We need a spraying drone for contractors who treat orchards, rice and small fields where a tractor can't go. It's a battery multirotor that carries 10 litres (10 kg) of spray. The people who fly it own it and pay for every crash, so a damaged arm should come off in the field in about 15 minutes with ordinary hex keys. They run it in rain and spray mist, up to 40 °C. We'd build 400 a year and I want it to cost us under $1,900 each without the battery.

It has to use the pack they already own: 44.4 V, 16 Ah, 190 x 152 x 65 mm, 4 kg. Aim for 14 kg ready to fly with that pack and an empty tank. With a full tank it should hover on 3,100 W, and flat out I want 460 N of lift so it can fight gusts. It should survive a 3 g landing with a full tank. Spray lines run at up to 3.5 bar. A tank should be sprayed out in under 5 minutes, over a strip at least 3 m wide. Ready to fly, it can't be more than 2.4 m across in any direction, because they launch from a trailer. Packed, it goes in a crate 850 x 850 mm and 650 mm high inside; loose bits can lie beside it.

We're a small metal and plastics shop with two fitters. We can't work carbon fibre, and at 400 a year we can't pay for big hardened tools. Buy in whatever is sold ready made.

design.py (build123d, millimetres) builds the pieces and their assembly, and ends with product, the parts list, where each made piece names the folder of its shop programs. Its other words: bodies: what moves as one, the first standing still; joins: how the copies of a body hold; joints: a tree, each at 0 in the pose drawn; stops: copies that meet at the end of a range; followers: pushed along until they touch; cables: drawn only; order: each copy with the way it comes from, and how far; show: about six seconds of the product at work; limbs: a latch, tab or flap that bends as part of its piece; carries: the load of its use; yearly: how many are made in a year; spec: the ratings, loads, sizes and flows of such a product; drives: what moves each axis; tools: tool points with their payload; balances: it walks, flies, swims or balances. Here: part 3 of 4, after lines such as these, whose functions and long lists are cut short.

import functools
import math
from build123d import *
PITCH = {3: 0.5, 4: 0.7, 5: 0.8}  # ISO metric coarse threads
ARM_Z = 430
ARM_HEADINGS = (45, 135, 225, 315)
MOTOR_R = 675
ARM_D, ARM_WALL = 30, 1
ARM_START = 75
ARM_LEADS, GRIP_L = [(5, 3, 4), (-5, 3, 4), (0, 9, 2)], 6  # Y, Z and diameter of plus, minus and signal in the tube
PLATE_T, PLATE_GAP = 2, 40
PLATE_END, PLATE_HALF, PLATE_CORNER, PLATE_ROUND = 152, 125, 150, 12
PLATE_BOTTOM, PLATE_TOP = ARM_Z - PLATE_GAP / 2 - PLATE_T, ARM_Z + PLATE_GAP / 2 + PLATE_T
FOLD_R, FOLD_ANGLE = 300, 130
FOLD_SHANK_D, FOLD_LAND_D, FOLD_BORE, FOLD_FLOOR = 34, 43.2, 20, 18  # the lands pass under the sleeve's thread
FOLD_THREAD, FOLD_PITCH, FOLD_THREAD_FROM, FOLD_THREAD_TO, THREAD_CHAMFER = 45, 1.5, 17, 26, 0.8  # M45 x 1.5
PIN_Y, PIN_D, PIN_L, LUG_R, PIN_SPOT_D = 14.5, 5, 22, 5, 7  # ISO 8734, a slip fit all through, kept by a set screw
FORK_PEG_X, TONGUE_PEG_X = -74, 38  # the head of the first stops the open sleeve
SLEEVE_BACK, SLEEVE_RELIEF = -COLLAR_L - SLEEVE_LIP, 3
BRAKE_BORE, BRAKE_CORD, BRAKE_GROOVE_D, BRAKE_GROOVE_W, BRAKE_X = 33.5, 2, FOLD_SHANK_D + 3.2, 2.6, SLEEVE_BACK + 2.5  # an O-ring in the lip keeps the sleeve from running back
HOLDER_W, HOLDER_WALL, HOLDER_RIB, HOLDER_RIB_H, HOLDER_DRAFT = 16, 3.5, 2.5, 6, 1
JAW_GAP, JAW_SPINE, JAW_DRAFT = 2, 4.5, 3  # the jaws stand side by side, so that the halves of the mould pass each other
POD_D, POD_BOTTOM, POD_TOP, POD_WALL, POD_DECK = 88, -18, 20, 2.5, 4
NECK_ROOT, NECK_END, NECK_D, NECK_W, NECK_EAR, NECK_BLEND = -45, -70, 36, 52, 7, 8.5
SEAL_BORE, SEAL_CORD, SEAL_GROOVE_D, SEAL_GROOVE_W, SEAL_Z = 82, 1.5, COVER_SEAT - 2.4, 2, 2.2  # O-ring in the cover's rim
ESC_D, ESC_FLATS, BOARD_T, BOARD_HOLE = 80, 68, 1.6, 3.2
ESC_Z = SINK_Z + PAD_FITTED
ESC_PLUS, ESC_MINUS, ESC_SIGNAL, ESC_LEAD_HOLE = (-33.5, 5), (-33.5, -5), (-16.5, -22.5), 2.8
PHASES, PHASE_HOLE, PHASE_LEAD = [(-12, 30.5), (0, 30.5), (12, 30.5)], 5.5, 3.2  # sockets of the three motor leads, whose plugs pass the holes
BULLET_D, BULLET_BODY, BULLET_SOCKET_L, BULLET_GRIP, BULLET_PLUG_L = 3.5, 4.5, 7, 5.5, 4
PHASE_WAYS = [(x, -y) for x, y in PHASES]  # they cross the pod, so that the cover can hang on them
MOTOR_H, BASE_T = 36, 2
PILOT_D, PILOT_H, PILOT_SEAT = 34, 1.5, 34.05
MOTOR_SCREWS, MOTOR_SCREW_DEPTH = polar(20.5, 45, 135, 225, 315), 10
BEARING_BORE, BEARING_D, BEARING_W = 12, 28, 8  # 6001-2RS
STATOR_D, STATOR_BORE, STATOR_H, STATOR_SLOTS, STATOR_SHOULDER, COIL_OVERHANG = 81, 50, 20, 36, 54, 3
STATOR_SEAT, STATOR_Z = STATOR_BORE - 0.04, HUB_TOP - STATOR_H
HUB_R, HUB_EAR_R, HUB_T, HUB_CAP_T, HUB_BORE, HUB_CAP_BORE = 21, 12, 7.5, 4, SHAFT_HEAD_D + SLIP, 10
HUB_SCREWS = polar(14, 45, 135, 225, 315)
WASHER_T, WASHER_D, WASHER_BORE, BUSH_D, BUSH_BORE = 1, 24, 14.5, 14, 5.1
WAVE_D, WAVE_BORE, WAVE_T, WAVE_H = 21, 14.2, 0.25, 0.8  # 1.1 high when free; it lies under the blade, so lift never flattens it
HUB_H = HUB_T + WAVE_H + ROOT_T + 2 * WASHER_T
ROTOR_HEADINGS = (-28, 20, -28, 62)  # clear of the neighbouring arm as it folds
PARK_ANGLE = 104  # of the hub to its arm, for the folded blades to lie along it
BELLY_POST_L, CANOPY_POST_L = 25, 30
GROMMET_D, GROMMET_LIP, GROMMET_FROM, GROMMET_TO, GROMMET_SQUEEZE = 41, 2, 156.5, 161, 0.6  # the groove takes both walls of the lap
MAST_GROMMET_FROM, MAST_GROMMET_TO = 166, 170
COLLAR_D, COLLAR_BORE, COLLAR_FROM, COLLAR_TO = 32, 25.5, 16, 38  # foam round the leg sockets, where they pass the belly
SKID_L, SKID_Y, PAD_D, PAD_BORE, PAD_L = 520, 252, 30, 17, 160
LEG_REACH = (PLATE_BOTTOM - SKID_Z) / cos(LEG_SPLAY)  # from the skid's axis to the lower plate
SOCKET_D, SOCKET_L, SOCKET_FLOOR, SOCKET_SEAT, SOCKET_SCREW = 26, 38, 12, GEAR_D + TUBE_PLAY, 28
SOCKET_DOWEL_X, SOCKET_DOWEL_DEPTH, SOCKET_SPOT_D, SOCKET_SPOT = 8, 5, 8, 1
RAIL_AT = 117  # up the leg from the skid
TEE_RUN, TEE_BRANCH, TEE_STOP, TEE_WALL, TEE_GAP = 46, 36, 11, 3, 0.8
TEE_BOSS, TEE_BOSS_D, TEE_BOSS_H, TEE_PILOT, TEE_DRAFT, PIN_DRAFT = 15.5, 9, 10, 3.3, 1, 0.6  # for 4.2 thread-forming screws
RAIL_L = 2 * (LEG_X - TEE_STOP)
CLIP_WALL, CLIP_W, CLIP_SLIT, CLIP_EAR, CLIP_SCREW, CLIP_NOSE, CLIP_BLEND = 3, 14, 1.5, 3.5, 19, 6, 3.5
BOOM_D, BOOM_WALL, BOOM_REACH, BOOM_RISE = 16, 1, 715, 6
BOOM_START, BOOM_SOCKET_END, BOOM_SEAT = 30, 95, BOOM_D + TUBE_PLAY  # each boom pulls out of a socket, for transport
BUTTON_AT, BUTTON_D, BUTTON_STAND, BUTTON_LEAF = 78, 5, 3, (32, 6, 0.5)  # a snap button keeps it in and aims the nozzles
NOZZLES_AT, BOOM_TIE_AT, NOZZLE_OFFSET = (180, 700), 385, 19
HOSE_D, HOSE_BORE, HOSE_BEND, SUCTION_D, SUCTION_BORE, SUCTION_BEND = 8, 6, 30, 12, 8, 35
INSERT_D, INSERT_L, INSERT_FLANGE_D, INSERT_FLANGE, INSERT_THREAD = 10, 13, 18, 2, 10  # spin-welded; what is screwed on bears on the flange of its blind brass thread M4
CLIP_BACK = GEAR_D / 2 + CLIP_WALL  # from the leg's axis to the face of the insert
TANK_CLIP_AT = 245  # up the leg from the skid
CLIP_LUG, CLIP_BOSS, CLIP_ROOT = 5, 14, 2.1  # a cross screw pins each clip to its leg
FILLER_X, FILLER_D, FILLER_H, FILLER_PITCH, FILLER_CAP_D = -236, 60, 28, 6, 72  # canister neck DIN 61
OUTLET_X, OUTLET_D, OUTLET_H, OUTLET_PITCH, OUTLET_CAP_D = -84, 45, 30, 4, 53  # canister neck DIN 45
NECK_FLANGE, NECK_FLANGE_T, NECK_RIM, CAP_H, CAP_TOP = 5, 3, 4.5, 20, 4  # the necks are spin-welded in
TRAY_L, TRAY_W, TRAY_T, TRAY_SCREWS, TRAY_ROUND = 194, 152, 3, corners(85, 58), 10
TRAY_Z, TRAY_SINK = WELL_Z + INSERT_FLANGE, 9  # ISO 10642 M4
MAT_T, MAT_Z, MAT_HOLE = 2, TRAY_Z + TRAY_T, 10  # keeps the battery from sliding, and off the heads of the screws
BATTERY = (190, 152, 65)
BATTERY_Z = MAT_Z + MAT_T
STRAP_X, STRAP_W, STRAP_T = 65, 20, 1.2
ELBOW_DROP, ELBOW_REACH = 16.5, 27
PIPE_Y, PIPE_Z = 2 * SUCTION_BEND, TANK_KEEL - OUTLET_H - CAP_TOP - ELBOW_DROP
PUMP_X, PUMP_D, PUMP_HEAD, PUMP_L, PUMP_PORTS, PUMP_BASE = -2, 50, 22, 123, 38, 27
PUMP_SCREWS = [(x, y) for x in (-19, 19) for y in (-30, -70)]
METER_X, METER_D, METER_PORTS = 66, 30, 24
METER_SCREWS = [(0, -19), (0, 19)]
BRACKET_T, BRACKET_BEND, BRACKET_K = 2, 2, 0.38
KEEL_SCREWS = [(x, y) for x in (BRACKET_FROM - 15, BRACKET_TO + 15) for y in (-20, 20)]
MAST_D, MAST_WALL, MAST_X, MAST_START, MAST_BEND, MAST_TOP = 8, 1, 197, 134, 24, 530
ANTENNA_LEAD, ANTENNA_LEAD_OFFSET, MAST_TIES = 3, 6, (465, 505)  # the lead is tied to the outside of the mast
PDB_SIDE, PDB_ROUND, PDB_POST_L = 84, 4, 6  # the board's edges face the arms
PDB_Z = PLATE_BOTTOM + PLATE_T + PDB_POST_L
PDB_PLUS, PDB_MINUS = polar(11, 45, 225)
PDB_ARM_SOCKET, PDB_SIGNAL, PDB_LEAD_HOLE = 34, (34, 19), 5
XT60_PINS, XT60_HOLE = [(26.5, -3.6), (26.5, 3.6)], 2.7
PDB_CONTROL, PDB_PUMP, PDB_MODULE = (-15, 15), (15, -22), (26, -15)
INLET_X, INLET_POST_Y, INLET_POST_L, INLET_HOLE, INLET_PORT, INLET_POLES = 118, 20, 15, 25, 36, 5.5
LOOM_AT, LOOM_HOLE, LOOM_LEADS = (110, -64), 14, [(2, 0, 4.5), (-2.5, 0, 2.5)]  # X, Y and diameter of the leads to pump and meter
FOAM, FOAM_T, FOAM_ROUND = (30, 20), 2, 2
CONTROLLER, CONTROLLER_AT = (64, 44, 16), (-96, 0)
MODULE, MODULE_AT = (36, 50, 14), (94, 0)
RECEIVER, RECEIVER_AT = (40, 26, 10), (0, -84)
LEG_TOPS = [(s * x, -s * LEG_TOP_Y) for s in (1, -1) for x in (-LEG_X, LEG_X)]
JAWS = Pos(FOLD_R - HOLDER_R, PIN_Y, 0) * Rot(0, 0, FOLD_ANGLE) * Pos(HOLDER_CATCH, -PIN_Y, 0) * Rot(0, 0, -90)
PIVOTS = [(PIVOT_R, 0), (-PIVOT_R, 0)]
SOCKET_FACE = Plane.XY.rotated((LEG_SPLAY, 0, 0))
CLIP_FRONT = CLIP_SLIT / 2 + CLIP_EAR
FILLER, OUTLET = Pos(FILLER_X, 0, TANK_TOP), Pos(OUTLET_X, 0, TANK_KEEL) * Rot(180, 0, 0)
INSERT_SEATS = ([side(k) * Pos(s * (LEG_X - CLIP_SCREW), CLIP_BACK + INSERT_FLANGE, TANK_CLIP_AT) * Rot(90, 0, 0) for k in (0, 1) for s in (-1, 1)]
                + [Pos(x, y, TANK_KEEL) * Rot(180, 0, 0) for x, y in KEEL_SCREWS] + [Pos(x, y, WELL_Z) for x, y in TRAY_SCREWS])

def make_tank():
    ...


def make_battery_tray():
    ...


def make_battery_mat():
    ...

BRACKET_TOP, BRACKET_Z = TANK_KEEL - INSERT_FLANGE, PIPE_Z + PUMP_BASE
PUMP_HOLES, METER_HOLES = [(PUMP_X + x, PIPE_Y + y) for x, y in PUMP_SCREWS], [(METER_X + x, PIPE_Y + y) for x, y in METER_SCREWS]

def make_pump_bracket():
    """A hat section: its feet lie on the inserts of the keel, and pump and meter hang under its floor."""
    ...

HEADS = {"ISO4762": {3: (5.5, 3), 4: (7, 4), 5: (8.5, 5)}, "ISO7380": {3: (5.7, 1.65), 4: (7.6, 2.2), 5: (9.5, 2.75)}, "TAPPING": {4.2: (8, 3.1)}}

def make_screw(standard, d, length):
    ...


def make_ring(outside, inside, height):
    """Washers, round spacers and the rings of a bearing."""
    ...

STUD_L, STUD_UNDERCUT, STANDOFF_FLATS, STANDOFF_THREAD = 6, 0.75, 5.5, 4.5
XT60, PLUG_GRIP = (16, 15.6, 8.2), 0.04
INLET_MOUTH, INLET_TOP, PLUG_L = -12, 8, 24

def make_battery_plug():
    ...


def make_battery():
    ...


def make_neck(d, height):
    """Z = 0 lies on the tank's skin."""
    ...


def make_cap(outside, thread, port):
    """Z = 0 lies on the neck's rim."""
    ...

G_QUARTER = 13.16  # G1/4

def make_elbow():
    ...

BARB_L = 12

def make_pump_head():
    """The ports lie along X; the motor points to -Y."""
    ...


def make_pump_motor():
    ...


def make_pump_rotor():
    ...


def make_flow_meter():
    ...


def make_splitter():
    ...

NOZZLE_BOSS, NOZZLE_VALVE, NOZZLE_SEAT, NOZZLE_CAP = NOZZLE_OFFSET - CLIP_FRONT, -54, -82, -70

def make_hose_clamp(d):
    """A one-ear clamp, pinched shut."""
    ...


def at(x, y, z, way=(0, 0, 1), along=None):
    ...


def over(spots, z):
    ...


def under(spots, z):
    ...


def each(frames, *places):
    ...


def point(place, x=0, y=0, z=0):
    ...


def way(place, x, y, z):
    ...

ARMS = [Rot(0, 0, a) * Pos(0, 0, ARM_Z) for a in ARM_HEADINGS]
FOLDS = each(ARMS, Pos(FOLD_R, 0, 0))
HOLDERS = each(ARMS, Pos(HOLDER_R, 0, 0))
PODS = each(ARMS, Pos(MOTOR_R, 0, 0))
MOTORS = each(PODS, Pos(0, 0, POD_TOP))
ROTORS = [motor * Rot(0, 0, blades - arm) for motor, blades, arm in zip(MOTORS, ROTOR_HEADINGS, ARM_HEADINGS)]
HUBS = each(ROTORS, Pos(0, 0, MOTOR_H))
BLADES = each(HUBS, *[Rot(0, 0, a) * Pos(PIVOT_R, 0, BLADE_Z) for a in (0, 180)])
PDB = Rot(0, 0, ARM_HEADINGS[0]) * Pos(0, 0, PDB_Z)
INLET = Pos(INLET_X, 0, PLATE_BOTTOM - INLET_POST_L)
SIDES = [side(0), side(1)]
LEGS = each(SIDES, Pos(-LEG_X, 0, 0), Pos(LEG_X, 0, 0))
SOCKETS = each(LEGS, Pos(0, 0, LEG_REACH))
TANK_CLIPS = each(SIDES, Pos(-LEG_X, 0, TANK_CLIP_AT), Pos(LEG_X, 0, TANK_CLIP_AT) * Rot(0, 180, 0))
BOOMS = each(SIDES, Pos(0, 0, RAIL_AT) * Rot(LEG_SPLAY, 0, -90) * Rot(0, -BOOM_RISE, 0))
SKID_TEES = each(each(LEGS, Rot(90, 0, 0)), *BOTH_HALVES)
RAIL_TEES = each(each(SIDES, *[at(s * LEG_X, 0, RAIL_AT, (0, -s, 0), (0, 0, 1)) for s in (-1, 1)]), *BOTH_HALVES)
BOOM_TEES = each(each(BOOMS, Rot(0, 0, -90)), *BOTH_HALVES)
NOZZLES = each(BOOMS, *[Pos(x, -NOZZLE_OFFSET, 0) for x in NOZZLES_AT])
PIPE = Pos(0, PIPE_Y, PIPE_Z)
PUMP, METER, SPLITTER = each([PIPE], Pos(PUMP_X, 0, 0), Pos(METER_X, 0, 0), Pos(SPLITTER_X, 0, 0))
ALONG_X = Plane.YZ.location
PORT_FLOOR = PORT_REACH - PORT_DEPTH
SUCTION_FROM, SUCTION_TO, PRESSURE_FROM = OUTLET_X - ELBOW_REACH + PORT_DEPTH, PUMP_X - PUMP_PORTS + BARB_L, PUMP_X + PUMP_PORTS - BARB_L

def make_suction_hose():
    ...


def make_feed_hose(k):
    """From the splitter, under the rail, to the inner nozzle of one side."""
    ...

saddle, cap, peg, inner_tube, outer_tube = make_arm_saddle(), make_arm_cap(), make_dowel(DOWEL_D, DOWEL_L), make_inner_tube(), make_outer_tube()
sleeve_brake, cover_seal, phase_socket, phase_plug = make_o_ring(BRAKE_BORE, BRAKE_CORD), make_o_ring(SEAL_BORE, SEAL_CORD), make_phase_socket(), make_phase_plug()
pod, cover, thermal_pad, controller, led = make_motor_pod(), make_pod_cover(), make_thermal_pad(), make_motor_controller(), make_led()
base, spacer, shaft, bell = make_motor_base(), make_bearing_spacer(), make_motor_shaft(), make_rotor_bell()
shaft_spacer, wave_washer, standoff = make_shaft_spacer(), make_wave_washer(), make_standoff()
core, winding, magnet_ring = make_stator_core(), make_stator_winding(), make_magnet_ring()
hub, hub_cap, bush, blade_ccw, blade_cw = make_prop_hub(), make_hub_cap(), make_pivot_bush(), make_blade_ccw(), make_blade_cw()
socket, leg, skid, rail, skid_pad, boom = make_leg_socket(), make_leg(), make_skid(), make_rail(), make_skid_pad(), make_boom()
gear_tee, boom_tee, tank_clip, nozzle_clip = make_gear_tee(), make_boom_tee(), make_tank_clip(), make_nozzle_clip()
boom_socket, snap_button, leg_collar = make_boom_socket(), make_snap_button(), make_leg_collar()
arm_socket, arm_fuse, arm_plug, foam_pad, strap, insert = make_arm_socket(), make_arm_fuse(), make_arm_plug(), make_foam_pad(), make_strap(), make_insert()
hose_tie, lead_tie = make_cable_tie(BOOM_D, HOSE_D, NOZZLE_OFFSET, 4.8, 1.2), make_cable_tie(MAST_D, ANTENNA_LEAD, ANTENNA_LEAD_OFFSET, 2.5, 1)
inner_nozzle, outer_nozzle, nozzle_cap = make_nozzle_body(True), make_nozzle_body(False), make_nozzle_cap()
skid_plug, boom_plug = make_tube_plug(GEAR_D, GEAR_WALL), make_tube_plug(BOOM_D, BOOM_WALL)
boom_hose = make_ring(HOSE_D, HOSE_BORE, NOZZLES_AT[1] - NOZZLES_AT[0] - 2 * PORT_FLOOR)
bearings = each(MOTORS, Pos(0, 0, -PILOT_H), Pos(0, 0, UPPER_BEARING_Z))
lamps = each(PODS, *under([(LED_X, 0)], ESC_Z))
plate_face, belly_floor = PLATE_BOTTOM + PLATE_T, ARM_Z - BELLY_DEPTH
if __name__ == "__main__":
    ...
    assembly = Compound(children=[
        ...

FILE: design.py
        *[p * phase_socket for p in each(PODS, *over(PHASES, ESC_Z + BOARD_T))],  # Phase socket
        *[p * phase_plug for p in each(PODS, *over(PHASES, ESC_Z + BOARD_T + BULLET_SOCKET_L))],  # Phase plug
        *[p * led for p in lamps[::3]],  # Green lamp
        *[p * led for p in lamps[1:3]],  # Red lamp
        *[p * base for p in MOTORS],  # Motor base
        *[p * make_screw("ISO4762", 4, 12) for p in each(PODS, *under(MOTOR_SCREWS, POD_TOP - POD_DECK))],  # Motor screw
        *[p * make_ring(BEARING_D, 17.6, BEARING_W) for p in bearings],  # Bearing outer ring
        *[p * make_ring(17.1, BEARING_BORE, BEARING_W) for p in bearings],  # Bearing inner ring
        *[p * spacer for p in each(MOTORS, Pos(0, 0, BEARING_W - PILOT_H))],  # Bearing spacer
        *[p * shaft_spacer for p in each(MOTORS, Pos(0, 0, BEARING_W - PILOT_H))],  # Shaft spacer
        *[p * make_ring(PHASE_HOLE + 0.2, PHASE_LEAD, POD_DECK + BASE_T) for p in each(MOTORS, *over(PHASE_WAYS, -POD_DECK))],  # Lead sleeve
        *[p * core for p in each(MOTORS, Pos(0, 0, STATOR_Z))],  # Stator core
        *[p * winding for p in each(MOTORS, Pos(0, 0, STATOR_Z))],  # Stator winding
        *[p * magnet_ring for p in ROTORS],  # Magnet ring
        *[p * bell for p in ROTORS],  # Rotor bell
        *[p * shaft for p in ROTORS],  # Motor shaft
        *[p * make_ring(15, 5.3, 1.2) for p in each(ROTORS, *under([(0, 0)], -PILOT_H))],  # Retainer washer
        *[p * make_screw("ISO7380", 5, 10) for p in each(ROTORS, *under([(0, 0)], -PILOT_H - 1.2))],  # Retainer screw
        *[p * hub for p in HUBS],  # Prop hub
        *[p * hub_cap for p in each(HUBS, Pos(0, 0, HUB_H))],  # Hub cap
        *[p * make_screw("ISO4762", 4, 25) for p in each(HUBS, *over(HUB_SCREWS, HUB_H + HUB_CAP_T))],  # Hub screw
        *[p * bush for p in each(HUBS, *over(PIVOTS, HUB_T))],  # Pivot bush
        *[p * make_ring(WASHER_D, WASHER_BORE, WASHER_T) for p in each(HUBS, *over(PIVOTS, HUB_T + WAVE_H), *over(PIVOTS, HUB_H - WASHER_T))],  # Friction washer
        *[p * wave_washer for p in each(HUBS, *over(PIVOTS, HUB_T))],  # Wave washer
        *[p * make_screw("ISO7380", 5, 20) for p in each(HUBS, *over(PIVOTS, HUB_H + HUB_CAP_T))],  # Pivot screw
        *[p * blade_ccw for p in BLADES[0:2] + BLADES[4:6]],  # Blade CCW
        *[p * blade_cw for p in BLADES[2:4] + BLADES[6:8]],  # Blade CW
        *[p * make_ring(10, 5.3, PLATE_GAP) for p in over(LEG_TOPS, plate_face)],  # Leg post
        *[p * socket for p in SOCKETS],  # Leg socket
        *[p * peg for p in each(SOCKETS, SOCKET_FACE.location * Pos(SOCKET_DOWEL_X, 0, -SOCKET_DOWEL_DEPTH))],  # Socket dowel
        *[p * make_screw("ISO4762", 5, 55) for p in over(LEG_TOPS, PLATE_TOP)],  # Leg screw
        *[p * leg for p in each(LEGS, at(0, 0, TEE_STOP, (0, 1, 0), (0, 0, 1)))],  # Leg
        *[p * make_screw("ISO7380", 4, 25) for p in each(SOCKETS, at(0, SOCKET_SPOT - SOCKET_D / 2, -SOCKET_SCREW, (0, -1, 0)))],  # Cross screw
        *[p * leg_collar for p in each(SOCKETS, at(0, 0, -COLLAR_FROM, (1, 0, 0), (0, 0, -1)))],  # Leg collar
        *[p * skid for p in each(SIDES, Pos(-SKID_L / 2, 0, 0))],  # Skid
        *[p * skid_pad for p in each(SIDES, Pos(-SKID_L / 2, 0, 0), Pos(SKID_L / 2 - PAD_L, 0, 0))],  # Skid pad
        *[p * skid_plug for p in each(SIDES, *[at(s * SKID_L / 2, 0, 0, (s, 0, 0)) for s in (-1, 1)])],  # Skid plug
        *[p * rail for p in each(SIDES, Pos(-RAIL_L / 2, 0, RAIL_AT))],  # Rail
        *[p * gear_tee for p in SKID_TEES + RAIL_TEES],  # Gear tee
        *[p * boom_tee for p in BOOM_TEES],  # Boom tee
        *[p * make_screw("TAPPING", 4.2, 19) for p in each(SKID_TEES + RAIL_TEES + BOOM_TEES, Pos(TEE_BOSS, TEE_BOSS, TEE_BOSS_H))],  # Tee screw
        *[p * boom_socket for p in each(BOOMS, Pos(TEE_STOP, 0, 0))],  # Boom socket
        *[p * boom for p in each(BOOMS, Pos(BOOM_START, 0, 0))],  # Boom
        *[p * snap_button for p in each(BOOMS, Pos(BUTTON_AT, 0, 0))],  # Snap button
        *[p * boom_plug for p in each(BOOMS, Pos(BOOM_REACH, 0, 0) * ALONG_X)],  # Boom plug
        *[p * nozzle_clip for p in each(BOOMS, *[at(x, 0, 0, (1, 0, 0), (0, 0, -1)) for x in NOZZLES_AT])],  # Nozzle clip
        *[p * make_screw("ISO4762", 4, 16) for p in each(NOZZLES, at(0, NOZZLE_OFFSET + CLIP_FRONT, -CLIP_SCREW, (0, 1, 0)))],  # Nozzle screw
        *[p * inner_nozzle for p in NOZZLES[::2]],  # Inner nozzle
        *[p * outer_nozzle for p in NOZZLES[1::2]],  # Outer nozzle
        *[p * nozzle_cap for p in NOZZLES],  # Nozzle cap
        *[p * boom_hose for p in each(NOZZLES[::2], Pos(PORT_FLOOR, 0, 0) * ALONG_X)],  # Boom hose
        *[p * hose_tie for p in each(BOOMS, at(BOOM_TIE_AT, 0, 0, (1, 0, 0), (0, -1, 0)))],  # Hose tie
        Location() * make_tank(),  # Tank-1
        *[p * insert for p in INSERT_SEATS],  # Tank insert
        *[p * tank_clip for p in TANK_CLIPS],  # Tank clip
        *[p * make_screw("ISO7380", 4, 25) for p in each(TANK_CLIPS, at(SOCKET_SPOT - CLIP_BACK, 0, 0, (-1, 0, 0)))],  # Clip cross screw
        *[p * make_screw("ISO4762", 4, 12) for p in each(TANK_CLIPS, at(CLIP_SCREW, CLIP_BACK - CLIP_LUG, 0, (0, -1, 0)))],  # Clip screw
        FILLER * make_neck(FILLER_D, FILLER_H),  # Filler neck-1
        OUTLET * make_neck(OUTLET_D, OUTLET_H),  # Outlet neck-1
        FILLER * Pos(0, 0, FILLER_H) * make_cap(FILLER_CAP_D, FILLER_D, 2),  # Filler cap-1
        OUTLET * Pos(0, 0, OUTLET_H) * make_cap(OUTLET_CAP_D, OUTLET_D, G_QUARTER),  # Outlet cap-1
        Pos(OUTLET_X, 0, PIPE_Z + ELBOW_DROP) * Rot(0, 0, 180) * make_elbow(),  # Outlet elbow-1
        Location() * make_pump_bracket(),  # Pump bracket-1
        *[p * make_screw("ISO4762", 4, 8) for p in under(KEEL_SCREWS, BRACKET_TOP - BRACKET_T) + over(PUMP_HOLES, BRACKET_Z + BRACKET_T)],  # Bracket screw
        *[p * make_screw("ISO4762", 4, 10) for p in over(METER_HOLES, BRACKET_Z + BRACKET_T)],  # Meter screw
        PUMP * make_pump_head(),  # Pump head-1
        PUMP * make_pump_motor(),  # Pump motor-1
        PUMP * make_pump_rotor(),  # Pump rotor-1
        METER * make_flow_meter(),  # Flow meter-1
        SPLITTER * make_splitter(),  # Splitter-1
        Location() * make_suction_hose(),  # Suction hose-1
        PIPE * Pos(PRESSURE_FROM, 0, 0) * ALONG_X * make_ring(HOSE_D, HOSE_BORE, METER_X - METER_PORTS + BARB_L - 2 - PRESSURE_FROM),  # Pressure hose-1
        PIPE * Pos(SUCTION_TO - BARB_L / 2, 0, 0) * ALONG_X * make_hose_clamp(SUCTION_D),  # Suction clamp-1
        *[PIPE * Pos(x, 0, 0) * ALONG_X * make_hose_clamp(HOSE_D) for x in (PUMP_X + PUMP_PORTS - BARB_L / 2, METER_X - METER_PORTS + BARB_L / 2 - 1)],  # Pressure clamp
        Location() * make_feed_hose(0),  # Near feed hose-1
        Location() * make_feed_hose(1),  # Far feed hose-1
        Pos(0, 0, TRAY_Z) * make_battery_tray(),  # Battery tray-1
        *[p * make_screw("ISO10642", 4, 10) for p in over(TRAY_SCREWS, MAT_Z)],  # Tray screw
        Pos(0, 0, MAT_Z) * make_battery_mat(),  # Battery mat-1
        Pos(0, 0, BATTERY_Z) * make_battery(),  # Battery-1
        *[Pos(x, 0, TRAY_Z) * strap for x in (-STRAP_X, STRAP_X)],  # Battery strap
        INLET * Pos(0, 0, INLET_MOUTH) * make_battery_plug(),  # Battery plug-1
    ])


# ---------------------------------------------------------------- product

def made(name, material, finish, **more):
    return {name: {"folder": name.lower().replace(" ", "_"), "material": material, "finish": finish, **more}}


def unit(name, sold_as, material, finish, grams, **more):
    return {name: {"bought": sold_as, "material": material, "finish": finish, "grams": grams, **more}}


def standard(sold_as, *names):
    proof = {"material": "stainless steel", "finish": "stainless steel"} if sold_as.startswith(("ISO", "TAPPING")) else {}
    return {name: {"bought": sold_as, **proof} for name in names}


def thread(d, pitch, start, end, male=False):
    return {"male": male, "d": d, "pitch": pitch, "from": list(start), "to": list(end)}


def post(name, length, grams):
    return unit(name, f"aluminium round spacer M3 x {length}, threaded, outside 6", "aluminium", "aluminium", grams, threads=[thread(3, PITCH[3], (0, 0, 0), (0, 0, length))])


def run(name, first, last):
    return [f"{name}-{n}" for n in range(first, last + 1)]


def of(name, k, count=1):
    """The copies that belong to arm, leg or side k."""
    return run(name, k * count + 1, (k + 1) * count)


def one(name, k):
    return f"{name}-{k + 1}"


def put(copies, direction, travel, **more):
    return {"put": [copies] if isinstance(copies, str) else copies, "from": list(direction), "travel": travel, **more}


def blade(k, j):
    return f"Blade {'CW' if k % 2 else 'CCW'}-{k // 2 * 2 + j + 1}"


def lamp(k):
    return ("Green lamp-1", "Red lamp-1", "Red lamp-2", "Green lamp-2")[k]


def cable(d, finish, *stations):
    """Each station: the body, the frame, a point and the way on from there."""
    return {"d": d, "finish": finish, "through": [[body, point(frame, *spot), way(frame, *heading)] for body, frame, spot, heading in stations]}


ABOVE, BELOW, OUT, BACK = (0, 0, 1), (0, 0, -1), (1, 0, 0), (-1, 0, 0)
ALLOY, HARD_ALLOY, BLACK, CARBON, RED, WHITE = "aluminium 6061-T6", "aluminium 7075-T6", "#17171a anodised aluminium", "#202024 anodised aluminium", "#e8102e plastic", "#f4f4f6 plastic"
MOTOR = "frameless outrunner motor 8120, 36 slots, 42 poles, 100 rpm/V, 50 V 52 A"
PUMP_UNIT = "brushless motor with controller and diaphragm pump head, 48 V 60 W, 5 l/min, 3.5 bar, IP67"
NOZZLE_THREAD = [thread(4, PITCH[4], (0, NOZZLE_BOSS, -CLIP_SCREW), (0, NOZZLE_BOSS - 10, -CLIP_SCREW))]
CAP_THREAD = ((0, 0, CAP_TOP - CAP_H), (0, 0, 0))

pieces = {
    **made("Lower plate", HARD_ALLOY, CARBON), **made("Top plate", HARD_ALLOY, CARBON), **made("Battery tray", "phenolic laminate", "black plastic"),
    **made("Arm saddle", ALLOY, BLACK), **made("Arm cap", ALLOY, BLACK), **made("Mast foot", ALLOY, BLACK), **made("Mast", "aluminium 6061-T4", BLACK),
    **made("Canopy", "ASA", RED), **made("Belly", "ASA", RED), **made("Foam pad", "foam", "dark grey foam"),
    **made("Power board", "FR4", "green"), **made("Motor controller", "FR4", "green"), **made("Thermal pad", "silicone", "light blue silicone"),
    **made("Inner tube", HARD_ALLOY, CARBON), **made("Outer tube", HARD_ALLOY, CARBON), **made("Boom", HARD_ALLOY, CARBON),
    **made("Fold tongue", HARD_ALLOY, BLACK, threads=[thread(FOLD_THREAD, FOLD_PITCH, (FOLD_THREAD_FROM, 0, 0), (FOLD_THREAD_TO, 0, 0), male=True)]),
    **made("Lock sleeve", ALLOY, BLACK, threads=[thread(FOLD_THREAD, FOLD_PITCH, (0, 0, FOLD_THREAD_FROM), (0, 0, FOLD_THREAD_TO))]),
    **made("Fold fork", HARD_ALLOY, BLACK), **made("Arm holder", "PA6-GF30", "black plastic"), **made("Motor pod", ALLOY, BLACK), **made("Pod cover", ALLOY, BLACK),
    **made("Motor base", ALLOY, BLACK), **made("Rotor bell", ALLOY, BLACK), **made("Bearing spacer", ALLOY, "aluminium"), **made("Shaft spacer", ALLOY, "aluminium"),
    **made("Motor shaft", "stainless steel 420", "stainless steel"), **made("Pivot bush", "stainless steel 303", "stainless steel"),
    **made("Prop hub", HARD_ALLOY, "aluminium"), **made("Hub cap", HARD_ALLOY, "aluminium"),
    **made("Blade CCW", "PBT-GF30", "black plastic"), **made("Blade CW", "PBT-GF30", "black plastic"),
    **made("Leg socket", ALLOY, BLACK), **made("Leg", ALLOY, BLACK), **made("Skid", ALLOY, BLACK), **made("Rail", ALLOY, BLACK),
    **made("Skid pad", "foam", "black foam"), **made("Gear tee", "PA6-GF30", "black plastic"), **made("Boom tee", "PA6-GF30", "black plastic"),
    **made("Tank clip", ALLOY, BLACK), **made("Nozzle clip", ALLOY, BLACK), **made("Pump bracket", "aluminium 5052-H32", BLACK),
    **made("Tank", "HDPE", WHITE), **made("Battery mat", "foam", "dark grey foam"),
    **made("Boom socket", ALLOY, BLACK), **made("Leg collar", "foam", "black foam"), **made("Inlet seal", "foam", "dark grey foam"),
    **standard("ISO4762 M3x8", "Socket screw", "Post screw", "Deck screw", "Controller screw"), **standard("ISO4762 M3x10", "Saddle screw", "Arm peg"),
    **standard("ISO4762 M3x5", "Board screw"), **standard("ISO4762 M3x16", "Clamp screw"), **standard("ISO10511 M3", "Board nut"),
    **standard("ISO4762 M4x8", "Bracket screw"), **standard("ISO4762 M4x10", "Foot screw", "Meter screw"), **standard("ISO4762 M4x12", "Motor screw", "Clip screw"),
    **standard("ISO4762 M4x16", "Pinch screw", "Nozzle screw"), **standard("ISO4762 M4x25", "Hub screw"), **standard("ISO4762 M5x55", "Leg screw"),
    **standard("ISO4762 M3x4", "Stop screw"), **standard("ISO7380 M3x4", "Peg screw"), **standard("ISO7380 M3x8", "Shell screw"),
    **standard("ISO7380 M3x10", "Cover screw"), **standard("ISO7380 M4x25", "Cross screw", "Clip cross screw"),

    **standard("ISO7380 M5x10", "Retainer screw"), **standard("ISO7380 M5x20", "Pivot screw"), **standard("ISO10642 M4x10", "Tray screw"),
    **standard("ISO4026 M4x8", "Mast screw"), **standard("ISO4026 M3x4", "Pin screw"), **standard("TAPPING 4.2x19", "Tee screw", "Holder screw"),
    **standard(f"ORING {BRAKE_BORE}x{BRAKE_CORD}", "Sleeve ring"), **standard(f"ORING {SEAL_BORE}x{SEAL_CORD}", "Cover seal"),
    **standard("ISO2338 3x8", "Socket dowel"), **standard("BEARING 6001", "Bearing outer ring", "Bearing inner ring"),
    "Green lamp": {"bought": "LED 5", "finish": "green plastic"}, "Red lamp": {"bought": "LED 5", "finish": "red plastic"},
    **post("Socket post", INLET_POST_L, 0.9), **post("Belly post", BELLY_POST_L, 1.5), **post("Canopy post", CANOPY_POST_L, 1.8),
    **unit("Board standoff", "male-female hexagon standoff M3 x 6 + 6, 5.5 across flats, brass", "brass", "brass", 1.4,
           threads=[thread(3, PITCH[3], (0, 0, -STUD_UNDERCUT), (0, 0, -STUD_L), male=True), thread(3, PITCH[3], (0, 0, PDB_POST_L), (0, 0, PDB_POST_L - STANDOFF_THREAD))]),
    **unit("Fold pin", "hardened dowel pin 5 m6 x 22, martensitic stainless C1, ISO 8734", "stainless steel 420", "stainless steel", 3.3),
    **unit("Snap button", "tube snap button 5 mm, single, for tube 16 x 1, stainless", "stainless spring steel 301", "stainless steel", 2.4, flexible=True),
    **unit("Sealing washer", "rubber sealing washer M3, 3 x 8 x 1", "rubber EPDM", "black rubber", 0.05),
    **unit("Controller washer", "plastic washer M3, 3.2 x 9 x 0.8, wide, nylon", "nylon", "white plastic", 0.05),
    **unit("Friction washer", "plastic washer M14, 14.5 x 24 x 1, thin, nylon", "nylon", "white plastic", 0.33),
    **unit("Wave washer", "stainless wave washer 14 x 21 x 0.25, 30 N at 0.8 high", "stainless steel", "stainless steel", 0.37, flexible=True),
    **unit("Leg post", "aluminium round spacer M5 x 40, plain, outside 10", "aluminium", "aluminium", 6),
    **unit("Retainer washer", "large washer M5, 5.3 x 15 x 1.2, DIN 9021, stainless", "stainless steel", "stainless steel", 1.5),
    **unit("Stator core", MOTOR, "electrical steel", "dark grey steel", 190), **unit("Stator winding", MOTOR, "copper", "copper", 130),
    **unit("Magnet ring", MOTOR, "steel", "blackened steel", 140),
    **unit("Phase socket", "bullet socket 3.5 mm for boards, gold-plated, 60 A", "brass", "brass", 0.5), **unit("Phase plug", "bullet plug 3.5 mm, gold-plated, 60 A", "brass", "brass", 0.7),
    **unit("Arm fuse", "surface-mount fuse 60 A, 75 V DC", "FR4", "white plastic", 1),
    **unit("Arm socket", "XT60PW board socket, 60 A", "nylon", "yellow plastic", 4), **unit("Arm plug", "XT60 lead plug, 60 A", "nylon", "yellow plastic", 4),
    **unit("Battery socket", "AS150U anti-spark panel socket, 150 A, 280 A peak", "nylon", "black plastic", 22),
    **unit("Battery plug", "AS150U anti-spark lead plug, 150 A, 280 A peak", "nylon", "#8c1420 plastic", 20),
    **unit("Battery", "lithium polymer battery pack 12S, 44.4 V 16 Ah 15C, shrink-wrapped, with fuse, protection board and thermistor", "PVC", "#e4e4ee plastic", 4000),
    **unit("Battery strap", "hook-and-loop battery strap 20 x 600", "fabric", "black fabric", 10, flexible=True),
    **unit("Flight controller", "spraying flight controller with inertial sensor and barometer, 5 V 3 W", "aluminium", "dark grey paint", 60),
    **unit("Power module", "power module, 60 V to 5 V 3 A, with voltage sensing", "aluminium", "black paint", 40),
    **unit("Receiver", "radio receiver 2.4 GHz, S-bus, 5 V 0.5 W", "ABS", "black plastic", 12),
    **unit("Antenna", "satellite antenna with compass, 5 V 0.5 W", "ABS", WHITE, 32),
    **unit("Arm grommet", "rubber grommet for a 36 mm hole, 36 x 29.5, 4.5 mm panel", "rubber EPDM", "black rubber", 4),
    **unit("Mast grommet", "slit two-hole rubber grommet for an 18 mm hole, 4 mm panel", "rubber EPDM", "black rubber", 2.3),
    **unit("Loom grommet", "slit two-hole rubber grommet for a 14 mm hole, 2 mm panel", "rubber EPDM", "black rubber", 1.3, flexible=True),
    **unit("Plate grommet", "slit two-hole rubber grommet for a 14 mm hole, 2 mm panel", "rubber EPDM", "black rubber", 1.3, flexible=True),
    **unit("Inlet grommet", "rubber grommet for a 25 mm hole, 25 x 19, 2 mm panel", "rubber EPDM", "black rubber", 3, flexible=True),
    **unit("Lead grip", "slit three-hole cable grommet and strain relief for a 28 mm bore", "rubber EPDM", "black rubber", 4),
    **unit("Lead sleeve", "silicone sleeving 5.7 x 3.2, 6 long", "silicone", "black rubber", 0.1),
    **unit("Lamp seal", "silicone sleeving 6.7 x 4.8, 3 long", "silicone", "black rubber", 0.06),
    **unit("Skid plug", "ribbed tube end plug for tube dia. 18 x 1", "LDPE", "black plastic", 1.4, flexible=True),
    **unit("Boom plug", "ribbed tube end plug for tube dia. 16 x 1", "LDPE", "black plastic", 1.1, flexible=True),
    **unit("Tank insert", "spin-weld tank boss with a blind flanged brass insert M4", "HDPE", WHITE, 2.5,
           threads=[thread(4, PITCH[4], (0, 0, INSERT_FLANGE), (0, 0, INSERT_FLANGE - INSERT_THREAD))]),
    **unit("Filler neck", "spin-weld tank neck DIN 61", "HDPE", WHITE, 22, threads=[thread(FILLER_D, FILLER_PITCH, (0, 0, FILLER_H + CAP_TOP - CAP_H), (0, 0, FILLER_H), male=True)]),
    **unit("Outlet neck", "spin-weld tank neck DIN 45", "HDPE", WHITE, 17, threads=[thread(OUTLET_D, OUTLET_PITCH, (0, 0, OUTLET_H + CAP_TOP - CAP_H), (0, 0, OUTLET_H), male=True)]),
    **unit("Filler cap", "vented canister cap DIN 61 with seal", "PP", WHITE, 28, threads=[thread(FILLER_D, FILLER_PITCH, *CAP_THREAD)]),
    **unit("Outlet cap", "canister cap DIN 45 with seal, strainer and G1/4 port", "PP", WHITE, 20,
           threads=[thread(OUTLET_D, OUTLET_PITCH, *CAP_THREAD), thread(G_QUARTER, 1.337, (0, 0, CAP_TOP), (0, 0, -6))]),
    **unit("Outlet elbow", "push-in elbow G1/4, 12 mm tube, 10 bar", "PBT", "black plastic", 26, threads=[thread(G_QUARTER, 1.337, (0, 0, 0), (0, 0, 7), male=True)]),
    **unit("Pump motor", PUMP_UNIT, "aluminium", "black paint", 208, threads=[thread(4, PITCH[4], (x, y, PUMP_BASE), (x, y, PUMP_BASE - 8)) for x, y in PUMP_SCREWS]),
    **unit("Pump head", PUMP_UNIT, "nylon", "black plastic", 100), **unit("Pump rotor", PUMP_UNIT, "steel", "steel", 80),
    **unit("Flow meter", "turbine flow meter 0.3 to 6 l/min, 5 V, pulse output", "acetal", "black plastic", 28,
           threads=[thread(4, PITCH[4], (x, y, PUMP_BASE), (x, y, PUMP_BASE - 8)) for x, y in METER_SCREWS]),
    **unit("Splitter", "push-in tee, 8 mm tube, 10 bar", "PBT", "black plastic", 12),
    **unit("Inner nozzle", "nozzle body with anti-drip valve, two push-in ports 8 mm", "PP", "black plastic", 30, threads=NOZZLE_THREAD),
    **unit("Outer nozzle", "nozzle body with anti-drip valve, one push-in port 8 mm", "PP", "black plastic", 28, threads=NOZZLE_THREAD),
    **unit("Nozzle cap", "bayonet cap with flat fan tip 110-015, screen and FKM gasket, 0.6 l/min at 3 bar", "acetal", "#128a4a plastic", 5),
    **unit("Suction hose", "polyurethane hose 12 x 8", "TPU", "#3a3430 plastic", 18, flexible=True),
    **unit("Pressure hose", "polyurethane hose 8 x 6, 10 bar", "TPU", "#3a3430 plastic", 1, flexible=True),
    **unit("Near feed hose", "polyurethane hose 8 x 6, 10 bar", "TPU", "#3a3430 plastic", 14, flexible=True),
    **unit("Far feed hose", "polyurethane hose 8 x 6, 10 bar", "TPU", "#3a3430 plastic", 9, flexible=True),
    **unit("Boom hose", "polyurethane hose 8 x 6, 10 bar", "TPU", "#d8d8c4 plastic", 14, flexible=True),
    **unit("Suction clamp", "one-ear hose clamp 12 mm, stainless", "stainless steel", "stainless steel", 1),
    **unit("Pressure clamp", "one-ear hose clamp 8 mm, stainless", "stainless steel", "stainless steel", 0.8),
    **unit("Hose tie", "cable tie 4.8 x 200, nylon, 220 N", "nylon", "black plastic", 0.6, flexible=True),
    **unit("Lead tie", "cable tie 2.5 x 100, nylon, 80 N", "nylon", "black plastic", 0.2, flexible=True),
}

bodies, joins, joints, stops, limbs, followers, drives, cables, arm_steps, prop_steps = {"frame": []}, [], [], [], [], [], [], [], [], []
LOCK_OPEN = round(360 * (SLEEVE_BACK - FORK_PEG_X - HEADS["ISO4762"][3][0] / 2) / FOLD_PITCH)
STOWED = {}
# The leads lie in waves between their grips: that is the slack which the fold takes up. They cross the fold as one bundle in braided sleeving.
INNER_SLACK = [(ARM_START, 0), (ARM_START + GRIP_L, 0), *((x, -13 * (k % 2)) for k, x in enumerate(range(ARM_START + 38, FOLD_R - 70, 32), 1))]
OUTER_SLACK = [*((x, -13 * (k % 2)) for k, x in enumerate(range(FOLD_R + 80, MOTOR_R + NECK_ROOT - 30, 30))), (MOTOR_R + NECK_ROOT - GRIP_L, 0), (MOTOR_R + NECK_ROOT, 0)]
BRAID_D, BRAID_AT, BUNDLE = 9.5, [FOLD_R + x for x in (-55, -FOLD_FLOOR, FOLD_FLOOR, 55)], [(2, -1), (-2, -1), (0, 2.4)]
LOOP_R = (17.5, 13)  # plus and minus make one turn in the pod, so that the cover comes 100 mm down with the controller on it

# Supply rails
#   44.4 V (50.4 V full), 70 A in hover and 180 A at most: battery with its own fuse, 8 AWG leads, anti-spark plug, power board. Pulling that plug isolates the craft.
#   Rotor motors 1 to 4: 60 A fuse and XT60 socket on the power board, two 12 AWG leads through the arm, motor controller in the pod (45 A), three phase leads on bullet plugs.
#     Each controller measures its bridge current in a shunt, cuts every pulse at 49 A, holds the rotor below 3900 rpm, and throttles back when its thermistor is hot.
#   Pump, 1.4 A: 3 A fuse and XH socket on the power board; its controller is its own.
#   5 V 3 A: power module behind a 1 A fuse; it feeds the flight controller, and through it receiver, antenna and flow meter.
#   12 V and 3.3 V for gate drivers, processor and lamp are made on each motor controller.
# Signals: flight controller, loom to the power board, a lead through each arm. No brakes or encoders; the radio disarms the motors.
for k in range(4):
    n, arm, rotor, frame, pod_frame = k + 1, f"arm {k + 1}", f"rotor {k + 1}", ARMS[k], PODS[k]
    outward, inward, upright = way(frame, *OUT), way(frame, *BACK), [0, 0, 1]
    outer_rings, inner_rings, pegs, washers = of("Bearing outer ring", k, 2), of("Bearing inner ring", k, 2), of("Peg screw", k, 2), of("Friction washer", k, 4)
    grips, phase_sockets, phase_plugs = of("Lead grip", k, 2), of("Phase socket", k, 3), of("Phase plug", k, 3)
    my = functools.partial(one, k=k)
    bodies[arm] = [*map(my, ("Fold tongue", "Outer tube", "Motor pod", "Pod cover", "Thermal pad", "Motor controller", "Motor base", "Bearing spacer", "Stator core", "Stator winding")),
                   lamp(k), grips[1], *pegs, *outer_rings, *of("Pinch screw", k, 2), *of("Cover screw", k, 4), *of("Controller screw", k, 2), *of("Motor screw", k, 4),
                   *of("Controller washer", k, 2), *of("Lead sleeve", k, 3), *phase_sockets, *phase_plugs, *map(my, ("Fold pin", "Pin screw", "Cover seal", "Lamp seal"))]
    bodies[f"sleeve {n}"] = [my("Lock sleeve"), my("Sleeve ring")]
    bodies[rotor] = [*map(my, ("Magnet ring", "Rotor bell", "Motor shaft", "Shaft spacer", "Retainer washer", "Retainer screw", "Prop hub", "Hub cap")),
                     *inner_rings, *washers, *of("Wave washer", k, 2), *of("Hub screw", k, 4), *of("Pivot bush", k, 2), *of("Pivot screw", k, 2)]
    joins += [[my("Arm holder"), my("Inner tube"), "clamp"], [my("Arm grommet"), my("Inner tube"), "press"], [my("Lamp seal"), my("Pod cover"), "press"],
              *([name, my("Motor controller"), "solder"] for name in phase_sockets), *([*pair, "press"] for pair in zip(phase_plugs, phase_sockets)),
              [grips[0], my("Inner tube"), "press"], [grips[1], my("Outer tube"), "press"], *([name, my("Motor pod"), "press"] for name in of("Lead sleeve", k, 3)),
              [my("Inner tube"), my("Fold fork"), "glue"], [my("Outer tube"), my("Fold tongue"), "glue"], [my("Outer tube"), my("Motor pod"), "clamp"],
              [my("Stator core"), my("Motor base"), "glue"], [my("Magnet ring"), my("Rotor bell"), "glue"], [my("Motor shaft"), my("Rotor bell"), "press"],
              [lamp(k), my("Motor controller"), "solder"], [my("Arm socket"), "Power board-1", "solder"], [my("Arm fuse"), "Power board-1", "solder"], [my("Arm plug"), my("Arm socket"), "press"],
              *([ring, my("Motor base"), "press"] for ring in outer_rings), *([ring, my("Motor shaft"), "press"] for ring in inner_rings),
              *([half, my("Inner tube"), "clamp"] for half in of("Arm saddle", k, 2) + of("Arm cap", k, 2)), [my("Socket dowel"), my("Leg socket"), "press"], [my("Leg collar"), my("Leg socket"), "press"]]
    parked = (-1) ** k * (ARM_HEADINGS[k] - ROTOR_HEADINGS[k] + PARK_ANGLE) % 360
    stowed = {f"lock {n}": LOCK_OPEN, rotor: parked, f"blade {n}a": 90, f"blade {n}b": -90}
    STOWED |= stowed
    # The sleeve holds the arm when it is spread, the jaws of the holder when it is folded
    joints += [{"name": f"fold {n}", "type": "hinge", "on": "frame", "moves": arm, "at": point(FOLDS[k], y=PIN_Y), "axis": upright, "range": [0, FOLD_ANGLE],
                "after": stowed, "holds_by": [my("Lock sleeve"), my("Fold tongue")]},
               {"name": f"lock {n}", "type": "screw", "on": "frame", "moves": f"sleeve {n}", "at": point(FOLDS[k]), "axis": inward, "pitch": FOLD_PITCH, "range": [0, LOCK_OPEN],
                "holds_by": [my("Sleeve ring"), my("Fold fork")]},
               {"name": rotor, "type": "hinge", "on": arm, "moves": rotor, "at": point(MOTORS[k], z=STATOR_Z), "axis": [0, 0, -1 if k % 2 else 1]}]
    for s, jaw in ((1, f"upper jaw {n}"), (-1, f"lower jaw {n}")):
        root, (x, y, _), jaws = s * (HOLDER_RIB_H + 0.5), JAWS.position, HOLDERS[k] * JAWS
        low, high = sorted((root, s * ARM_D))
        limbs.append({"name": jaw, "of": my("Arm holder"), "box": [[round(x - ARM_D), round(y - ARM_D), low], [round(x + ARM_D), round(y + ARM_D), high]],
                      "at": point(jaws, -ARM_D / 2, s * (HOLDER_W + JAW_GAP) / 2, root), "axis": way(jaws, 0, -s, 0), "range": [0, 5]})
        followers.append({"joint": jaw, "between": [jaw, my("Outer tube")], "toward": -1})
    for j, letter in enumerate("ab"):  # the wave washer presses each blade between its friction washers
        bodies[f"blade {n}{letter}"] = [blade(k, j)]
        joints.append({"name": f"blade {n}{letter}", "type": "hinge", "on": rotor, "moves": f"blade {n}{letter}", "at": point(BLADES[2 * k + j]), "axis": upright,
                       "range": [-90, 90], "holds_by": [washers[2 + j], blade(k, j)]})
    stops += [{"joint": f"fold {n}", "at": 0, "between": [my("Fold tongue"), my("Fold fork")]}, {"joint": f"lock {n}", "at": 0, "between": [my("Lock sleeve"), my("Fold fork")]},
              {"joint": f"fold {n}", "at": FOLD_ANGLE, "between": [my("Fold tongue"), my("Fold fork")]},
              {"joint": f"lock {n}", "at": LOCK_OPEN, "between": [my("Lock sleeve"), my("Stop screw")]}]
    drives.append({"joint": rotor, "by": [my("Stator core"), my("Magnet ring")], "rated": 2.5, "peak": 4.3, "speed": 3700 * 6, "brake": False})

    plug_z, board_top = PDB_Z + BOARD_T + XT60[2] / 2 - ARM_Z, ESC_Z + BOARD_T
    starts = [[((PDB_ARM_SOCKET + XT60[0] / 2 + 10, y, plug_z), OUT)] for _, y in reversed(XT60_PINS)]
    starts.append([((*PDB_SIGNAL, plug_z), ABOVE), ((PDB_SIGNAL[0] + 14, PDB_SIGNAL[1] - 5, 8), (1, -0.5, 0))])
    ends = [[((-26, pad[1] / 2, 3), OUT), ((0, r, 2), OUT), ((r, 0, 0.5), (0, -1, 0)), ((0, -r, -1), BACK), ((-22, pad[1] / 2, -1.5), (-1, 0.3, 0)), ((*pad, board_top), BELOW)]
            for pad, r in zip((ESC_PLUS, ESC_MINUS), LOOP_R)]
    ends.append([((-28, 0, 9), OUT), ((-18, -10, 8), (0.2, -1, -0.1)), ((*ESC_SIGNAL, board_top + 4), BELOW)])

    def in_tube(*spots):
        return [("frame" if spot[0] < FOLD_R else arm, frame, spot, OUT) for spot in spots]

    for (y, z, d), bundled, start, end, finish in zip(ARM_LEADS, BUNDLE, starts, ends, ("red rubber", "black rubber", "white rubber")):
        inside = in_tube(*[(x, y, z + sag) for x, sag in INNER_SLACK], *[(x, *bundled) for x in BRAID_AT], *[(x, y, z + sag) for x, sag in OUTER_SLACK])
        cables.append(cable(d, finish, *[("frame", frame, *station) for station in start], *inside, *[(arm, pod_frame, *station) for station in end]))
    cables.append(cable(BRAID_D, "black fabric", *in_tube(*[(x, 0, 0) for x in BRAID_AT])))
    for (x, y), finish in zip(PHASES, ("yellow rubber", "blue rubber", "orange rubber")):
        across = [((x, y, board_top + BULLET_SOCKET_L + BULLET_PLUG_L), ABOVE), ((x, y - 10, 9.5), (0, -1, 0)), ((x, 10 - y, 7), (0, -1, 0)), ((x, -y, POD_TOP - POD_DECK), ABOVE),
                  ((x, -y, POD_TOP + STATOR_Z - COIL_OVERHANG), ABOVE)]
        cables.append(cable(PHASE_LEAD, finish, *[(arm, pod_frame, *station) for station in across]))

    # The rotor is bonded and cured on its own, and is balanced before it meets the stator; its shaft is in the upper bearing before the magnets begin to pull
    arm_steps += [{"group": arm, "steps": [
        {"put": [my("Fold fork")]}, put(my("Fold tongue"), outward, 20), put(my("Fold pin"), ABOVE, 35), put(my("Pin screw"), way(frame, 0, 1, 0), 10),
        {"group": f"sleeve {n}", "steps": [{"put": [my("Lock sleeve")]}, put(my("Sleeve ring"), inward, 10)]}, put(f"@sleeve {n}", inward, 110),
        put(my("Inner tube"), inward, 65), put(my("Stop screw"), ABOVE, 15), put(my("Arm holder"), inward, 155), put(my("Holder screw"), ABOVE, 25),
        put(my("Arm grommet"), inward, 100), put(my("Outer tube"), outward, 40),
        put(grips[0], inward, 10), put(grips[1], outward, 10), put(my("Motor pod"), outward, 35), put(pegs, ABOVE, 15), put(of("Pinch screw", k, 2), ABOVE, 30),
        {"group": f"motor {n}", "steps": [
            {"put": [my("Motor base")]}, put([outer_rings[1], inner_rings[1]], BELOW, 35), put(my("Bearing spacer"), BELOW, 25), put([my("Stator core"), my("Stator winding")], ABOVE, 35),
            {"group": f"bell {n}", "steps": [{"put": [my("Rotor bell")]}, put(my("Motor shaft"), ABOVE, 45), put(my("Magnet ring"), BELOW, 40)]},
            put(f"@bell {n}", ABOVE, 45), put(my("Shaft spacer"), BELOW, 25), put([outer_rings[0], inner_rings[0]], BELOW, 15),
            put(my("Retainer washer"), BELOW, 10), put(my("Retainer screw"), BELOW, 20)]},
        put(f"@motor {n}", ABOVE, 20), put(of("Motor screw", k, 4), BELOW, 50), put(of("Lead sleeve", k, 3), BELOW, 45),
        {"group": f"controller {n}", "steps": [{"put": [my("Motor controller")]}, put(lamp(k), BELOW, 10), put(phase_sockets, ABOVE, 10)]},
        {"group": f"cover {n}", "steps": [{"put": [my("Pod cover")]}, put(my("Cover seal"), ABOVE, 10), put([my("Thermal pad"), my("Lamp seal"), *of("Controller washer", k, 2)], ABOVE, 10),
                                          put(f"@controller {n}", ABOVE, 20), put(of("Controller screw", k, 2), ABOVE, 15), put(phase_plugs, ABOVE, 10)]},
        put(f"@cover {n}", BELOW, 35), put(of("Cover screw", k, 4), BELOW, 15)]},
        put(f"@{arm}", ABOVE, 50), put(my("Arm plug"), outward, 10)]
    # Blades are weighed and paired within 0.1 g, and each propeller is balanced on a mandrel in its hub's bore, by sanding the heavier blade
    prop_steps += [{"group": f"propeller {n}", "steps": [
        {"put": [my("Prop hub")]}, put(of("Pivot bush", k, 2), ABOVE, 20), put(of("Wave washer", k, 2), ABOVE, 20), put(washers[:2], ABOVE, 20),
        put([blade(k, 0), blade(k, 1)], ABOVE, 20),
        put(washers[2:], ABOVE, 10), put(my("Hub cap"), ABOVE, 10), put(of("Pivot screw", k, 2), ABOVE, 25)]},
        put(f"@propeller {n}", ABOVE, 15), put(of("Hub screw", k, 4), ABOVE, 30)]

bodies["pump rotor"] = ["Pump rotor-1"]
joints.append({"name": "pump", "type": "hinge", "on": "frame", "moves": "pump rotor", "at": point(PUMP, y=-60), "axis": [0, 1, 0]})
drives.append({"joint": "pump", "by": ["Pump motor-1", "Pump rotor-1"], "rated": 0.15, "peak": 0.3, "speed": 3000 * 6, "brake": False})

WORLD, PDB_TOP, DECK_Z = Location(), PDB_Z + BOARD_T, PLATE_TOP + FOAM_T


def lead(d, finish, *stations):
    return cable(d, finish, *[("frame", WORLD, spot, heading) for spot, heading in stations])


def on_board(spot, height):
    return point(PDB, *spot, BOARD_T + height)


for s, pad, finish in ((1, PDB_PLUS, "red rubber"), (-1, PDB_MINUS, "black rubber")):
    y, (pad_x, pad_y, _) = s * INLET_POLES, on_board(pad, 0)
    cables += [lead(6.5, finish, ((BATTERY[0] / 2, y, BATTERY_Z + 45), OUT), ((INLET_X, y, BATTERY_Z + 72), ABOVE), (point(INLET, y=y, z=INLET_MOUTH - PLUG_L), ABOVE)),
               lead(6.5, finish, (point(INLET, y=y, z=INLET_TOP), ABOVE), ((INLET_X, y, PDB_TOP), ABOVE), ((INLET_X - 22, y, PDB_TOP + 22), BACK),
                    ((pad_x + 22, pad_y, PDB_TOP + 22), BACK), ((pad_x, pad_y, PDB_TOP), BELOW))]
CONTROLLER_IN, CONTROLLER_Z = CONTROLLER_AT[0] + CONTROLLER[0] / 2 - 2, DECK_Z + CONTROLLER[2] / 2
CONTROLLER_OUT = CONTROLLER_AT[0] - CONTROLLER[0] / 2 + 2
MODULE_IN, MODULE_Z = MODULE_AT[0] - MODULE[0] / 2 + 2, DECK_Z + MODULE[2] / 2
(PUMP_LEAD_X, _, PUMP_LEAD), (METER_LEAD_X, _, METER_LEAD) = LOOM_LEADS
PLUG_Y = (-13.5, -4.5, 4.5, 13.5)
DROP = [((152, -82, 340), (0.4, -0.1, -1)), ((176, -80, 270), (0.3, 0.1, -1)), ((197, -66, 185), BELOW), ((150, -52, 118), (-1, 0, -0.5))]
cables += [
    lead(4, "grey rubber", ((CONTROLLER_IN, PLUG_Y[2], CONTROLLER_Z), OUT), ((-44, PLUG_Y[2], CONTROLLER_Z), OUT), (on_board(PDB_CONTROL, 22), BELOW), (on_board(PDB_CONTROL, 6), BELOW)),
    lead(3.5, "black rubber", (on_board(PDB_MODULE, 10), ABOVE), ((26, 16, 452), (0.3, 0, 1)), ((52, 4.5, MODULE_Z), OUT), ((MODULE_IN, 4.5, MODULE_Z), OUT)),
    lead(3, "black rubber", ((MODULE_IN, -4.5, MODULE_Z), BACK), ((0, -4.5, 468), BACK), ((CONTROLLER_IN, PLUG_Y[1], CONTROLLER_Z), BACK)),
    lead(2.5, "white rubber", ((RECEIVER_AT[0] - RECEIVER[0] / 2 + 2, RECEIVER_AT[1], DECK_Z + RECEIVER[2] / 2), BACK), ((-34, -68, 464), (0, 1, 0)),
         ((-44, -26, CONTROLLER_Z), (-0.3, 1, 0)), ((CONTROLLER_IN, PLUG_Y[0], CONTROLLER_Z), BACK)),
    lead(ANTENNA_LEAD, "black rubber", ((MAST_X - 9, 0, MAST_TOP), BELOW), *[((MAST_X - ANTENNA_LEAD_OFFSET, 0, z), BELOW) for z in (MAST_TIES[1], ARM_Z + MAST_BEND)],
         *[((x, 0, ARM_Z + ANTENNA_LEAD_OFFSET), BACK) for x in (MAST_X - MAST_BEND, MAST_GROMMET_FROM - GROMMET_LIP)],
         ((PLATE_END + 3, 0, PLATE_TOP - 3), ABOVE), ((PLATE_END - 12, 0, 466), (-1, 0, 0.3)), ((108, 6, 476), BACK), ((0, 22, 474), BACK), ((CONTROLLER_IN, PLUG_Y[3], CONTROLLER_Z), BACK)),
    lead(PUMP_LEAD, "#b0481c rubber", (on_board(PDB_PUMP, 10), ABOVE), ((42, -20, 443), OUT), ((90, -36, 440), (1, -0.6, 0)), *[((LOOM_AT[0] + PUMP_LEAD_X, LOOM_AT[1], z), BELOW) for z in (416, 376)],
         *DROP, ((92, -30, PIPE_Z + 14), (-1, 0.4, -0.3)), (point(PUMP, PUMP_D / 2 - 1, -86), BACK)),
    lead(METER_LEAD, "black rubber", ((CONTROLLER_OUT, PLUG_Y[0], CONTROLLER_Z), BACK), ((-138, -24, CONTROLLER_Z), (0, -1, 0)), ((-120, -33, CONTROLLER_Z), OUT),
         ((-40, -32, CONTROLLER_Z), OUT), ((10, -28, 446), (1, 0, -0.3)), ((45, -27, 444), OUT), ((88, -41, 441), (1, -0.6, 0)), *[((LOOM_AT[0] + METER_LEAD_X, LOOM_AT[1], z), BELOW) for z in (416, 376)],
         *[((x, y + 5, z), heading) for (x, y, z), heading in DROP],
         ((112, -24, PIPE_Z + 20), (-1, 0.9, -0.5)), ((72, 25, PIPE_Z + 8), (-0.3, 1, -0.1)), (point(METER, 0, 2 - METER_D / 2, 4), (0, 1, 0)))]

gear_steps, boom_steps, skid_steps = [], [], []
for k in range(2):
    frame, boom_frame, my = SIDES[k], BOOMS[k], functools.partial(one, k=k)
    legs, down_leg, outside = of("Leg", k, 2), way(frame, *BELOW), way(frame, 0, -1, 0)
    feed, nozzles, caps = ("Near feed hose-1", "Far feed hose-1")[k], [my("Inner nozzle"), my("Outer nozzle")], of("Nozzle cap", k, 2)

    def tee_steps(name, places, first, screw, travel=15):
        """Both halves of one tee, then their screws."""
        ways = [way(places[first + j], *ABOVE) for j in (0, 1)]
        return [*(put(one(name, first + j), ways[j], travel) for j in (0, 1)), *(put(one("Tee screw", screw + j), ways[j], travel + 7) for j in (0, 1))]

    gear_steps += [put(legs, down_leg, 40), put(of("Cross screw", k, 2), outside, 30), put(of("Leg collar", k, 2), down_leg, round(LEG_REACH)),
                   put(of("Tank clip", k, 2), down_leg, TANK_CLIP_AT + 10), *(put(one("Clip cross screw", 2 * k + j), way(frame, 2 * j - 1, 0, 0), 30) for j in (0, 1)), put(my("Rail"), outside, 30)]
    skid_steps += [{"group": f"skid {k + 1}", "steps": [{"put": [my("Skid")]},
                    *(put(one(name, 2 * k + j), way(frame, 2 * j - 1, 0, 0), PAD_L + 5) for name in ("Skid pad", "Skid plug") for j in (0, 1))]}, put(f"@skid {k + 1}", down_leg, 30)]
    for j in (0, 1):
        first = 4 * k + 2 * j
        gear_steps += tee_steps("Gear tee", SKID_TEES + RAIL_TEES, 8 + first, 8 + first)
        skid_steps += tee_steps("Gear tee", SKID_TEES + RAIL_TEES, first, first)
        joins += [[half, tube_name, "clamp"] for half in run("Gear tee", first + 1, first + 2) for tube_name in (my("Skid"), legs[j])]
        joins += [[half, tube_name, "clamp"] for half in run("Gear tee", first + 9, first + 10) for tube_name in (my("Rail"), legs[j])]
        joins += [[one("Skid pad", 2 * k + j), my("Skid"), "press"], [one("Skid plug", 2 * k + j), my("Skid"), "press"], [one("Nozzle clip", 2 * k + j), my("Boom"), "clamp"],
                  [caps[j], nozzles[j], "press"], [my("Boom hose"), nozzles[j], "press"]]
    joins += [[half, tube_name, "clamp"] for half in of("Boom tee", k, 2) for tube_name in (my("Rail"), my("Boom socket"))]
    joins += [[my("Snap button"), my("Boom"), "snap"], [my("Snap button"), my("Boom socket"), "snap"],
              [my("Boom plug"), my("Boom"), "press"], [my("Hose tie"), my("Boom"), "tie"], [feed, "Splitter-1", "press"], [feed, nozzles[0], "press"],
              [my("Battery strap"), "Battery-1", "tie"], [my("Battery strap"), "Battery tray-1", "tie"]]
    tip, aside = way(boom_frame, *OUT), way(boom_frame, 0, -1, 0)
    boom_steps += [put(my("Boom socket"), tip, 30), *tee_steps("Boom tee", BOOM_TEES, 2 * k, 16 + 2 * k), {"group": f"boom {k + 1}", "steps": [
        {"put": [my("Boom")]}, put(one("Nozzle clip", 2 * k), way(boom_frame, *BACK), NOZZLES_AT[0] + 10), put(one("Nozzle clip", 2 * k + 1), tip, 30), put(my("Boom plug"), tip, 15),
        put(nozzles[0], aside, 20), put(my("Boom hose"), tip, 20), put(nozzles[1], tip, 40), put(of("Nozzle screw", k, 2), way(boom_frame, 0, 1, 0), 20),
        put(caps, way(boom_frame, *BELOW), 20), {"put": [my("Hose tie")], "in_place": "tied"}, put(my("Snap button"), way(boom_frame, *BACK), 60)]},
        put(f"@boom {k + 1}", tip, 70)]

joins += [*([insert_name, "Tank-1", "weld"] for insert_name in run("Tank insert", 1, 12)), ["Filler neck-1", "Tank-1", "weld"], ["Outlet neck-1", "Tank-1", "weld"],
          ["Loom grommet-1", "Belly-1", "snap"], ["Plate grommet-1", "Lower plate-1", "snap"], ["Inlet grommet-1", "Lower plate-1", "snap"],
          ["Antenna-1", "Mast-1", "glue"], ["Mast grommet-1", "Mast-1", "press"], *([name, "Mast-1", "tie"] for name in run("Lead tie", 1, 2)),
          ["Inlet seal-1", "Belly-1", "glue"], ["Battery mat-1", "Battery tray-1", "glue"],
          *([pad_name, "Top plate-1", "glue"] for pad_name in run("Foam pad", 1, 3)),
          ["Flight controller-1", "Foam pad-1", "glue"], ["Power module-1", "Foam pad-2", "glue"], ["Receiver-1", "Foam pad-3", "glue"],
          ["Suction hose-1", "Outlet elbow-1", "press"], ["Suction hose-1", "Pump head-1", "press"], ["Pressure hose-1", "Pump head-1", "press"],
          ["Suction clamp-1", "Suction hose-1", "crimp"], *([name, "Pressure hose-1", "crimp"] for name in run("Pressure clamp", 1, 2)),
          ["Pressure hose-1", "Flow meter-1", "press"], ["Splitter-1", "Flow meter-1", "press"], ["Battery plug-1", "Battery socket-1", "press"]]

order = [
    {"put": ["Lower plate-1"]}, put(["Plate grommet-1", "Inlet grommet-1"], ABOVE, 10), put(run("Arm saddle", 1, 8), ABOVE, 10), put(run("Saddle screw", 1, 16), BELOW, 15),
    put(run("Belly post", 1, 4) + run("Socket post", 1, 2), BELOW, 10), put(run("Post screw", 1, 6), ABOVE, 15),
    put("Battery socket-1", BELOW, 20), put(run("Socket screw", 1, 2), BELOW, 20), put(run("Board standoff", 1, 4), ABOVE, 10), put(run("Board nut", 1, 4), BELOW, 10),
    {"group": "power", "steps": [{"put": ["Power board-1"]}, put(run("Arm socket", 1, 4) + run("Arm fuse", 1, 4), ABOVE, 10)]},
    put("@power", ABOVE, 30), put(run("Board screw", 1, 4), ABOVE, 20),
    put("Mast foot-1", ABOVE, 10), put("Foot screw-1", BELOW, 15),
    {"group": "mast", "steps": [{"put": ["Mast-1"]}, put("Antenna-1", ABOVE, 15), put("Mast grommet-1", BACK, 45), {"put": run("Lead tie", 1, 2), "in_place": "tied"}]},
    put("@mast", OUT, 25), put("Mast screw-1", ABOVE, 15),
    *arm_steps, put(run("Arm cap", 1, 8), ABOVE, 25), put(run("Clamp screw", 1, 16), ABOVE, 35), put(run("Leg post", 1, 4), ABOVE, 45),
